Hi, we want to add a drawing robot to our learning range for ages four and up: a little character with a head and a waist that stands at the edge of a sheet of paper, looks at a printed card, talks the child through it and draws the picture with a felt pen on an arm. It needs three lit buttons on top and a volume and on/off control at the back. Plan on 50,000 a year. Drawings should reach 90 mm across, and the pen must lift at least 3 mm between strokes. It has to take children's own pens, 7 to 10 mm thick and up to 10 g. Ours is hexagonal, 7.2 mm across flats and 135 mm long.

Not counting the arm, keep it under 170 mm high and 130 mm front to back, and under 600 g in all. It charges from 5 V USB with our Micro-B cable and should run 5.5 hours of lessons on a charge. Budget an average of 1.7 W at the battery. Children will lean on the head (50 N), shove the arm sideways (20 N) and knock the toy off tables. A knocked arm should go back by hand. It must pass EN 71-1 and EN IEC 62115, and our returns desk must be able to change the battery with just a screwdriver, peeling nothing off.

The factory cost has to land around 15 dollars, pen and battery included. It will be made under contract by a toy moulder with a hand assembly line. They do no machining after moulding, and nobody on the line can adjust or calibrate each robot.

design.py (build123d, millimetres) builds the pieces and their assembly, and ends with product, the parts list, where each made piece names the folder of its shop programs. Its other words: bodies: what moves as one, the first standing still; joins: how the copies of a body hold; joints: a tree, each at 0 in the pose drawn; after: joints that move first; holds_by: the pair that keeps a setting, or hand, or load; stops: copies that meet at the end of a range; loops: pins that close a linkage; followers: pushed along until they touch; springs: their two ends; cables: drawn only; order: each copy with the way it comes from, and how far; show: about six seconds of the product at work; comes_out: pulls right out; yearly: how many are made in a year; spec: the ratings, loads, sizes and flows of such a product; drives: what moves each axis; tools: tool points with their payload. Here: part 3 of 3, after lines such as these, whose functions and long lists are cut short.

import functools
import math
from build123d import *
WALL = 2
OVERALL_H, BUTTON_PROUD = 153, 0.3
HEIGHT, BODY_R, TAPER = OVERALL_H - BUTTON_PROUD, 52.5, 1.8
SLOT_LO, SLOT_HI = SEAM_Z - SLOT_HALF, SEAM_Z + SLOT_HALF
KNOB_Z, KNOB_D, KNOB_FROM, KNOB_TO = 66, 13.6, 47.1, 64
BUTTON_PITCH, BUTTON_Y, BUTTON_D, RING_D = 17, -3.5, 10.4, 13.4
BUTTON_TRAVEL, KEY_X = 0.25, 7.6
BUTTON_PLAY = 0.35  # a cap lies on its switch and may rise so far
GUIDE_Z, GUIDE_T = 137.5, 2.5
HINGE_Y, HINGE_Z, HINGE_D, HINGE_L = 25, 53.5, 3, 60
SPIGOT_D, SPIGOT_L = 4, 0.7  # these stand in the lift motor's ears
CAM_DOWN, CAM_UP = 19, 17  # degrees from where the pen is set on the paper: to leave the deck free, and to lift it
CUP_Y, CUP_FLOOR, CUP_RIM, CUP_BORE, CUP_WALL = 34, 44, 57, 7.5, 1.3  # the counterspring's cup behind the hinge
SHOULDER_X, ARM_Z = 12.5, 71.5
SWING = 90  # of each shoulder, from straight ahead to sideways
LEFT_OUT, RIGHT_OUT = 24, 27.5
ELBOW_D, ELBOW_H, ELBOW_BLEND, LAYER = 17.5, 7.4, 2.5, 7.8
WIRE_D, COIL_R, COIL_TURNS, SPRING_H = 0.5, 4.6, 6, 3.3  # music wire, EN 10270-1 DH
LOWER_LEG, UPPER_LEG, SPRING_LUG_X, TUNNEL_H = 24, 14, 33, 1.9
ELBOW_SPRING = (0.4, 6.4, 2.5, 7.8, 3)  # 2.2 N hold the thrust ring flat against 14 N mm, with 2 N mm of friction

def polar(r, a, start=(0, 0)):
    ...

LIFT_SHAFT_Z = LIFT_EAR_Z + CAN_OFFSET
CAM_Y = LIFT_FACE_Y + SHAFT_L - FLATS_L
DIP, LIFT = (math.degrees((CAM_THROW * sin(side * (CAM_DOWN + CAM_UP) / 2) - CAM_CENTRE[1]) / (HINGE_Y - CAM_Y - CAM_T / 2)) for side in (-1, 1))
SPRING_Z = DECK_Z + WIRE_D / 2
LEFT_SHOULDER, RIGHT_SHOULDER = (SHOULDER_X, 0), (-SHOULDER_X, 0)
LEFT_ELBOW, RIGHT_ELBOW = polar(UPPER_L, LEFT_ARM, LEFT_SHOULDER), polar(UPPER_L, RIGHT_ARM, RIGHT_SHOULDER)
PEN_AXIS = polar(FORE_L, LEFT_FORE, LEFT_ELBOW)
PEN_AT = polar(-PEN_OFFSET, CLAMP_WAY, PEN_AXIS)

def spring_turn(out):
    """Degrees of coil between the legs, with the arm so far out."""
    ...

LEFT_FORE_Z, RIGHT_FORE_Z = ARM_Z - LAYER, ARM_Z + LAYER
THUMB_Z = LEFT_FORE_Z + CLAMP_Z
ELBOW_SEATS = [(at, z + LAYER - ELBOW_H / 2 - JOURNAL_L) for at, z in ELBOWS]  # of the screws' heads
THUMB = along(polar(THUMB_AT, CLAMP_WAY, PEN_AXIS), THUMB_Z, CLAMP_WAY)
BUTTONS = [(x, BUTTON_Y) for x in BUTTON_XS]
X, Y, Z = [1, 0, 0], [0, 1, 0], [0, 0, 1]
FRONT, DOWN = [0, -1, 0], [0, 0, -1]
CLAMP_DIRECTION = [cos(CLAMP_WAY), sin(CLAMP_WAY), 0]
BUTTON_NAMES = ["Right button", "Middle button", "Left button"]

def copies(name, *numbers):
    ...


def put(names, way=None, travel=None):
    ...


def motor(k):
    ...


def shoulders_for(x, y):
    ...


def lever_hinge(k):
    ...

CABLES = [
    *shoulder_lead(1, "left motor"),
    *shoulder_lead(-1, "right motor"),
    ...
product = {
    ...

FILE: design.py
    "joins": [
        ["Foot pad-1", "Base-1", "glue"], ["Cell pad-1", "Cell clamp-1", "glue"],  # both pads are self-adhesive
        ["Lower trim-1", "Body-1", "glue"], ["Upper trim-1", "Head dome-1", "glue"],
        ["Eye bezel-1", "Head dome-1", "glue"], ["Eye window-1", "Eye bezel-1", "glue"], ["Camera-1", "Eye board-1", "glue"], ["Speaker-1", "Speaker holder-1", "glue"],
        *[[f"Button switch-{k}", "Button board-1", "solder"] for k in (1, 2, 3)], ["Volume control-1", "Knob board-1", "solder"],
        ["Rear knob-1", "Volume shaft-1", "press"], ["Hinge pin-1", "Chassis-1", "press"], ["Lift cam-1", "Stepper shaft-3", "press"],
        *[join for k, link in ((1, "Left outer link-1"), (2, "Right outer link-1")) for join in (
            [f"Stub arm-{k}", f"Stepper shaft-{k}", "press"], [f"Home switch-{k}", "Deck-1", "press"],
            [f"Magnet cover-{k}", f"Stub arm-{k}", "weld"], [f"Magnet holder-{k}", link, "weld"],  # ultrasonic; the energy directors melt away and aren't drawn
            [f"Round magnet-{k}", f"Round magnet-{k + 2}", "magnet"])],  # they pull through the lids; the linkage lifts off here by hand, or when it is knocked
        ["Elbow cap-1", "Left forearm-1", "glue"], ["Elbow cap-2", "Right outer link-1", "glue"],
        ["Pen sleeve-1", "Left forearm-1", "glue"], ["Thumb knob-1", "Thumb screw-1", "overmould"],
    ],

    "joints": [
        {"name": "cam", "type": "hinge", "on": "frame", "moves": "cam", "at": [0, CAM_Y, LIFT_SHAFT_Z], "axis": FRONT, "range": [-CAM_DOWN, CAM_UP]},
        # Below 0 a pen's tip stays on the paper: the deck sinks only by the arms' flex, and then the cam leaves it
        {"name": "lift", "type": "hinge", "on": "frame", "moves": "deck", "at": [0, HINGE_Y, HINGE_Z], "axis": [-1, 0, 0], "range": [round(DIP - 0.05, 1), round(LIFT + 0.05, 1)]},
        # Home is straight ahead: from any pose both arms run in together, which only brings the elbows closer and the pen away from the body.
        # Each closes its switch somewhere in its last 12 degrees and is then stepped slowly on against its stop, which is the zero.
        # From there the processor counts steps, and never brings both arms sideways at once, where a forearm would meet the trim
        {"name": "left shoulder", "type": "hinge", "on": "deck", "moves": "left upper arm", "at": [*LEFT_SHOULDER, ARM_Z], "axis": Z, "range": [-LEFT_OUT, SWING - LEFT_OUT]},
        {"name": "right shoulder", "type": "hinge", "on": "deck", "moves": "right upper arm", "at": [*RIGHT_SHOULDER, ARM_Z], "axis": DOWN, "range": [-RIGHT_OUT, SWING - RIGHT_OUT]},
        {"name": "left elbow", "type": "hinge", "on": "left upper arm", "moves": "left forearm", "at": [*LEFT_ELBOW, ARM_Z - LAYER / 2], "axis": DOWN},
        {"name": "right elbow", "type": "hinge", "on": "right upper arm", "moves": "right forearm", "at": [*RIGHT_ELBOW, ARM_Z + LAYER / 2], "axis": Z},
        {"name": "thumb screw", "type": "screw", "on": "left forearm", "moves": "thumb screw", "at": list(THUMB.position), "axis": CLAMP_DIRECTION, "pitch": 0.7, "range": [0, 15 * 360], "comes_out": True},
        {"name": "pen", "type": "slide", "on": "left forearm", "moves": "pen", "at": [*PEN_AT, THUMB_Z], "axis": Z, "range": [0, 90], "comes_out": True,
         "after": {"thumb screw": 360}, "holds_by": ["Thumb screw-1", "Felt pen-1"]},
        lever_hinge(0), lever_hinge(1),
        {"name": "volume", "type": "hinge", "on": "frame", "moves": "knob", "at": [0, KNOB_FROM, KNOB_Z], "axis": FRONT, "range": [-150, 150], "holds_by": ["Volume control-1", "Volume shaft-1"]},
        *[{"name": name.lower(), "type": "slide", "on": "frame", "moves": name.lower(), "at": [*at, GUIDE_Z], "axis": DOWN, "range": [-BUTTON_PLAY, BUTTON_TRAVEL],
           "holds_by": [f"Button switch-{k}", f"Button switch plunger-{k}"]} for k, (name, at) in enumerate(zip(BUTTON_NAMES, BUTTONS), 1)],
    ],
    "loops": [{"between": ["left forearm", "right forearm"], "at": [*PEN_AXIS, RIGHT_FORE_Z], "axis": Z}],
    "followers": [
        {"joint": "lift", "between": ["Deck-1", "Lift cam-1"], "toward": -1},
        {"joint": "left home", "between": ["Home switch lever-1", "Stub arm-1"], "toward": -1},
        {"joint": "right home", "between": ["Home switch lever-2", "Stub arm-2"], "toward": -1},
    ],
    "stops": [
        {"joint": "cam", "at": -CAM_DOWN, "between": ["Lift cam-1", "Chassis-1"]},
        {"joint": "left shoulder", "at": -LEFT_OUT, "between": ["Stub arm-1", "Deck-1"]},
        {"joint": "right shoulder", "at": -RIGHT_OUT, "between": ["Stub arm-2", "Deck-1"]},
        *[stop for k, name in enumerate(BUTTON_NAMES, 1) for stop in (
            {"joint": name.lower(), "at": -BUTTON_PLAY, "between": [name + "-1", "Light guide-1"]},
            {"joint": name.lower(), "at": BUTTON_TRAVEL, "between": [f"Button switch plunger-{k}", f"Button switch-{k}"]})],
    ],
    "springs": [
        *[{"copy": name + " torsion spring-1", "from": ["deck", [side * (SHOULDER_X + LOWER_LEG), COIL_R, SPRING_Z]], "to": [name.lower() + " upper arm", [side * tip[0], tip[1], SPRING_Z + SPRING_H]]}
          for name, side, out in (("Left", 1, LEFT_OUT), ("Right", -1, RIGHT_OUT))
          for tip in [polar(UPPER_LEG, spring_turn(out) + 180, polar(COIL_R, spring_turn(out) + 90, LEFT_SHOULDER))]],
        *[{"copy": f"Elbow spring-{k}", "from": [upper, [*at, z]], "to": [lower, [*at, z + ELBOW_SPRING[4]]]}
          for k, (at, z), upper, lower in zip((1, 2), ELBOW_SEATS, ("left upper arm", "right forearm"), ("left forearm", "right upper arm"))],
        {"copy": "Counterspring-1", "from": ["deck", [0, CUP_Y, CUP_FLOOR]], "to": ["frame", [0, CUP_Y, SLOT_LO - WALL]]},
    ],
    "drives": [{"joint": joint, "by": [f"Stepper motor-{k}", f"Stepper shaft-{k}"], "rated": 0.034, "peak": 0.034, "speed": speed}
               for k, joint, speed in ((1, "left shoulder", 60), (2, "right shoulder", 60), (3, "cam", 90))],
    "tools": [{"on": "Pen sleeve-1", "at": [*PEN_AXIS, LEFT_FORE_Z], "payload_kg": 0.01}],
    "cables": CABLES,
    "order": [
        {"group": "mechanism", "steps": [
            put("Chassis-1"),
            {"put": motor(3), "path": [[0, SPIGOT_L + 0.2, 0], [0, 0, -40]]}, put(copies("Motor screw", 5, 6), Y, 12),
            {"put": ["Lift cam-1"], "path": [[0, 7, 0], [0, 0, 25]]},
            {"group": "deck", "steps": [
                put("Deck-1"), put(motor(1), DOWN, 20), put(motor(2), DOWN, 20), put(copies("Motor screw", 1, 2, 3, 4), DOWN, 25),
                put(["Home switch-1", "Home switch lever-1"], Z, 12), put(["Home switch-2", "Home switch lever-2"], Z, 12)]},
            put("@deck", Z, 40), put("Hinge pin-1", X, 85), put("Counterspring-1", Z, 25)]},
        put("Body-1"), put("Lower trim-1", Z, 20),
        put("@mechanism", DOWN, 40), put(copies("Chassis screw", 1, 2, 3, 4), DOWN, 25),
        # Each torsion spring lies against its cradle and is wound by its upper leg, which is parked behind a pin set in the deck; the stub is pressed on at its stop.
        # As the arm is swung out its peg takes the leg over, and the pin is drawn. They are drawn as they then stand
        {"put": ["Left torsion spring-1"], "path": [[0, 0, 1.2], [-6, 0, 0], [0, 0, 20]]},
        {"put": ["Right torsion spring-1"], "path": [[0, 0, 1.2], [6, 0, 0], [0, 0, 20]]},
        *[step for k in (1, 2) for step in (
            {"group": f"stub {k}", "steps": [put(f"Stub arm-{k}"), put(f"Round magnet-{k}", Z, 10), put(f"Magnet cover-{k}", Z, 10)]}, put(f"@stub {k}", Z, 25))],
        put("Arm keeper-1", Z, 45), put("Keeper screw-1", Z, 45),
        {"group": "knob", "steps": [put("Knob board-1"), put(["Volume control-1", "Volume shaft-1"], Y, 10), put("Rear knob-1", Y, 15)]},
        put("@knob", Z, 25),
        put("Head floor-1", Z, 55), put(copies("Floor screw", 1, 2), DOWN, 45),
        # The seven leads from below come up through the floor and are plugged in from above, on the open board
        put("Main board-1", Z, 35), put(copies("Main board screw", 1, 2, 3, 4), Z, 35),
        {"group": "head", "steps": [
            put("Head dome-1"), put("Eye bezel-1", FRONT, 20), put("Eye window-1", FRONT, 10),
            {"group": "buttons", "steps": [
                put("Light guide-1"), put([name + "-1" for name in BUTTON_NAMES], DOWN, 25),
                {"group": "switches", "steps": [put("Button board-1"), *[put([f"Button switch-{k}", f"Button switch plunger-{k}"], Z, 8) for k in (1, 2, 3)]]},
                put("@switches", DOWN, 15), put(copies("Button board screw", 1, 2), DOWN, 12)]},
            put("@buttons", DOWN, 90), put(copies("Guide screw", 1, 2), DOWN, 85),
            {"group": "eye", "steps": [put("Eye board-1"), put("Camera-1", FRONT, 10), put("Camera holder-1", FRONT, 20), put(copies("Eye board screw", 1, 2), Y, 12)]},
            {"put": ["@eye"], "path": [[0, 0, -0.15], [0, 10, 0], [0, 0, -70]]}, put(copies("Holder screw", 1, 2), DOWN, 55),
            {"group": "speaker", "steps": [put("Speaker holder-1"), put(["Speaker-1", "Speaker cone-1"], Y, 15)]},
            {"put": ["@speaker"], "path": [[0, 0, -0.15], [0, -3, 0], [0, 0, -70]]}, put(copies("Holder screw", 3, 4), DOWN, 55),
            put("Upper trim-1", DOWN, 20)]},
        # The dome's own four leads are long enough to be plugged in while it is held tipped up over the board. Its screws are driven up through the chassis
        put("@head", Z, 55), put(copies("Head screw", 1, 2), DOWN, 95),
        put("Waist band-1", DOWN, 30),
        {"group": "base", "steps": [
            put("Base-1"), put("Power board-1", Z, 35), put(copies("Power board screw", 1, 2, 3, 4), Z, 35), put("Cell-1", Z, 40),
            {"group": "cell clamp", "steps": [put("Cell clamp-1"), put("Cell pad-1", DOWN, 5)]}, put("@cell clamp", Z, 25), put(copies("Cell screw", 1, 2), Z, 25)]},
        put("@base", DOWN, 25), put(copies("Base screw", 1, 2, 3, 4), DOWN, 50), put("Foot pad-1", DOWN, 5),
        {"group": "linkage", "steps": [
            put("Left forearm-1"), put("Clamp nut-1", Z, 15), put("Right forearm-1", Z, 10), put("Pen sleeve-1", Z, 30),
            # The knob isn't pushed on: it comes from the mould with the screw in it
            {"group": "thumb screw", "steps": [put("Thumb screw-1"), put("Thumb knob-1", CLAMP_DIRECTION, 10)]}, put("@thumb screw", CLAMP_DIRECTION, 15),
            *[step for k, link, way in ((1, "Left outer link-1", Z), (2, "Right outer link-1", DOWN)) for step in (
                {"group": f"outer link {k}", "steps": [put(link), put(f"Round magnet-{k + 2}", DOWN, 10), put(f"Magnet holder-{k}", DOWN, 10)]}, put(f"@outer link {k}", way, 15))],
            put(copies("Elbow spring", 1, 2), DOWN, 12), put(copies("Elbow screw", 1, 2), DOWN, 15), put(copies("Elbow cap", 1, 2), DOWN, 5)]},
        put("@linkage", Z, 20), put("Felt pen-1", Z, 90),
    ],
    "show": [
        {"move": {"middle button": BUTTON_TRAVEL}, "seconds": 0.2},
        {"light": True, "seconds": 0.2},
        {"move": {"middle button": 0, "cam": CAM_UP}, "seconds": 0.4},
        {"move": {"left shoulder": -LEFT_OUT, "right shoulder": -RIGHT_OUT}, "seconds": 0.8},
        {"move": shoulders_for(0, -105), "seconds": 1.4},
        {"move": {"cam": 0}, "seconds": 0.4},
        *[{"move": shoulders_for(*polar(45, 90 + 30 * k, (0, -150))), "seconds": 0.25, "steady": True} for k in range(1, 13)],
        {"move": {"cam": CAM_UP}, "seconds": 0.4},
        {"move": {"left shoulder": 0, "right shoulder": 0}, "seconds": 0.8},
        {"move": {"cam": 0}, "seconds": 0.4},
    ],
    # The watts are the mean of a lesson; with all motors, lamps and speech at once it takes 5
    "spec": {"grams": 516, "size": [None, None, OVERALL_H], "volts": 5, "watts": 1.7, "run_hours": 5.5, "use": "toy",
             # A child leans on the crown
             "loads": [{"on": "Head dome-1", "newtons": 50, "way": DOWN, "at": [0, BUTTON_Y - 10, HEIGHT - 1.5]}]},
}
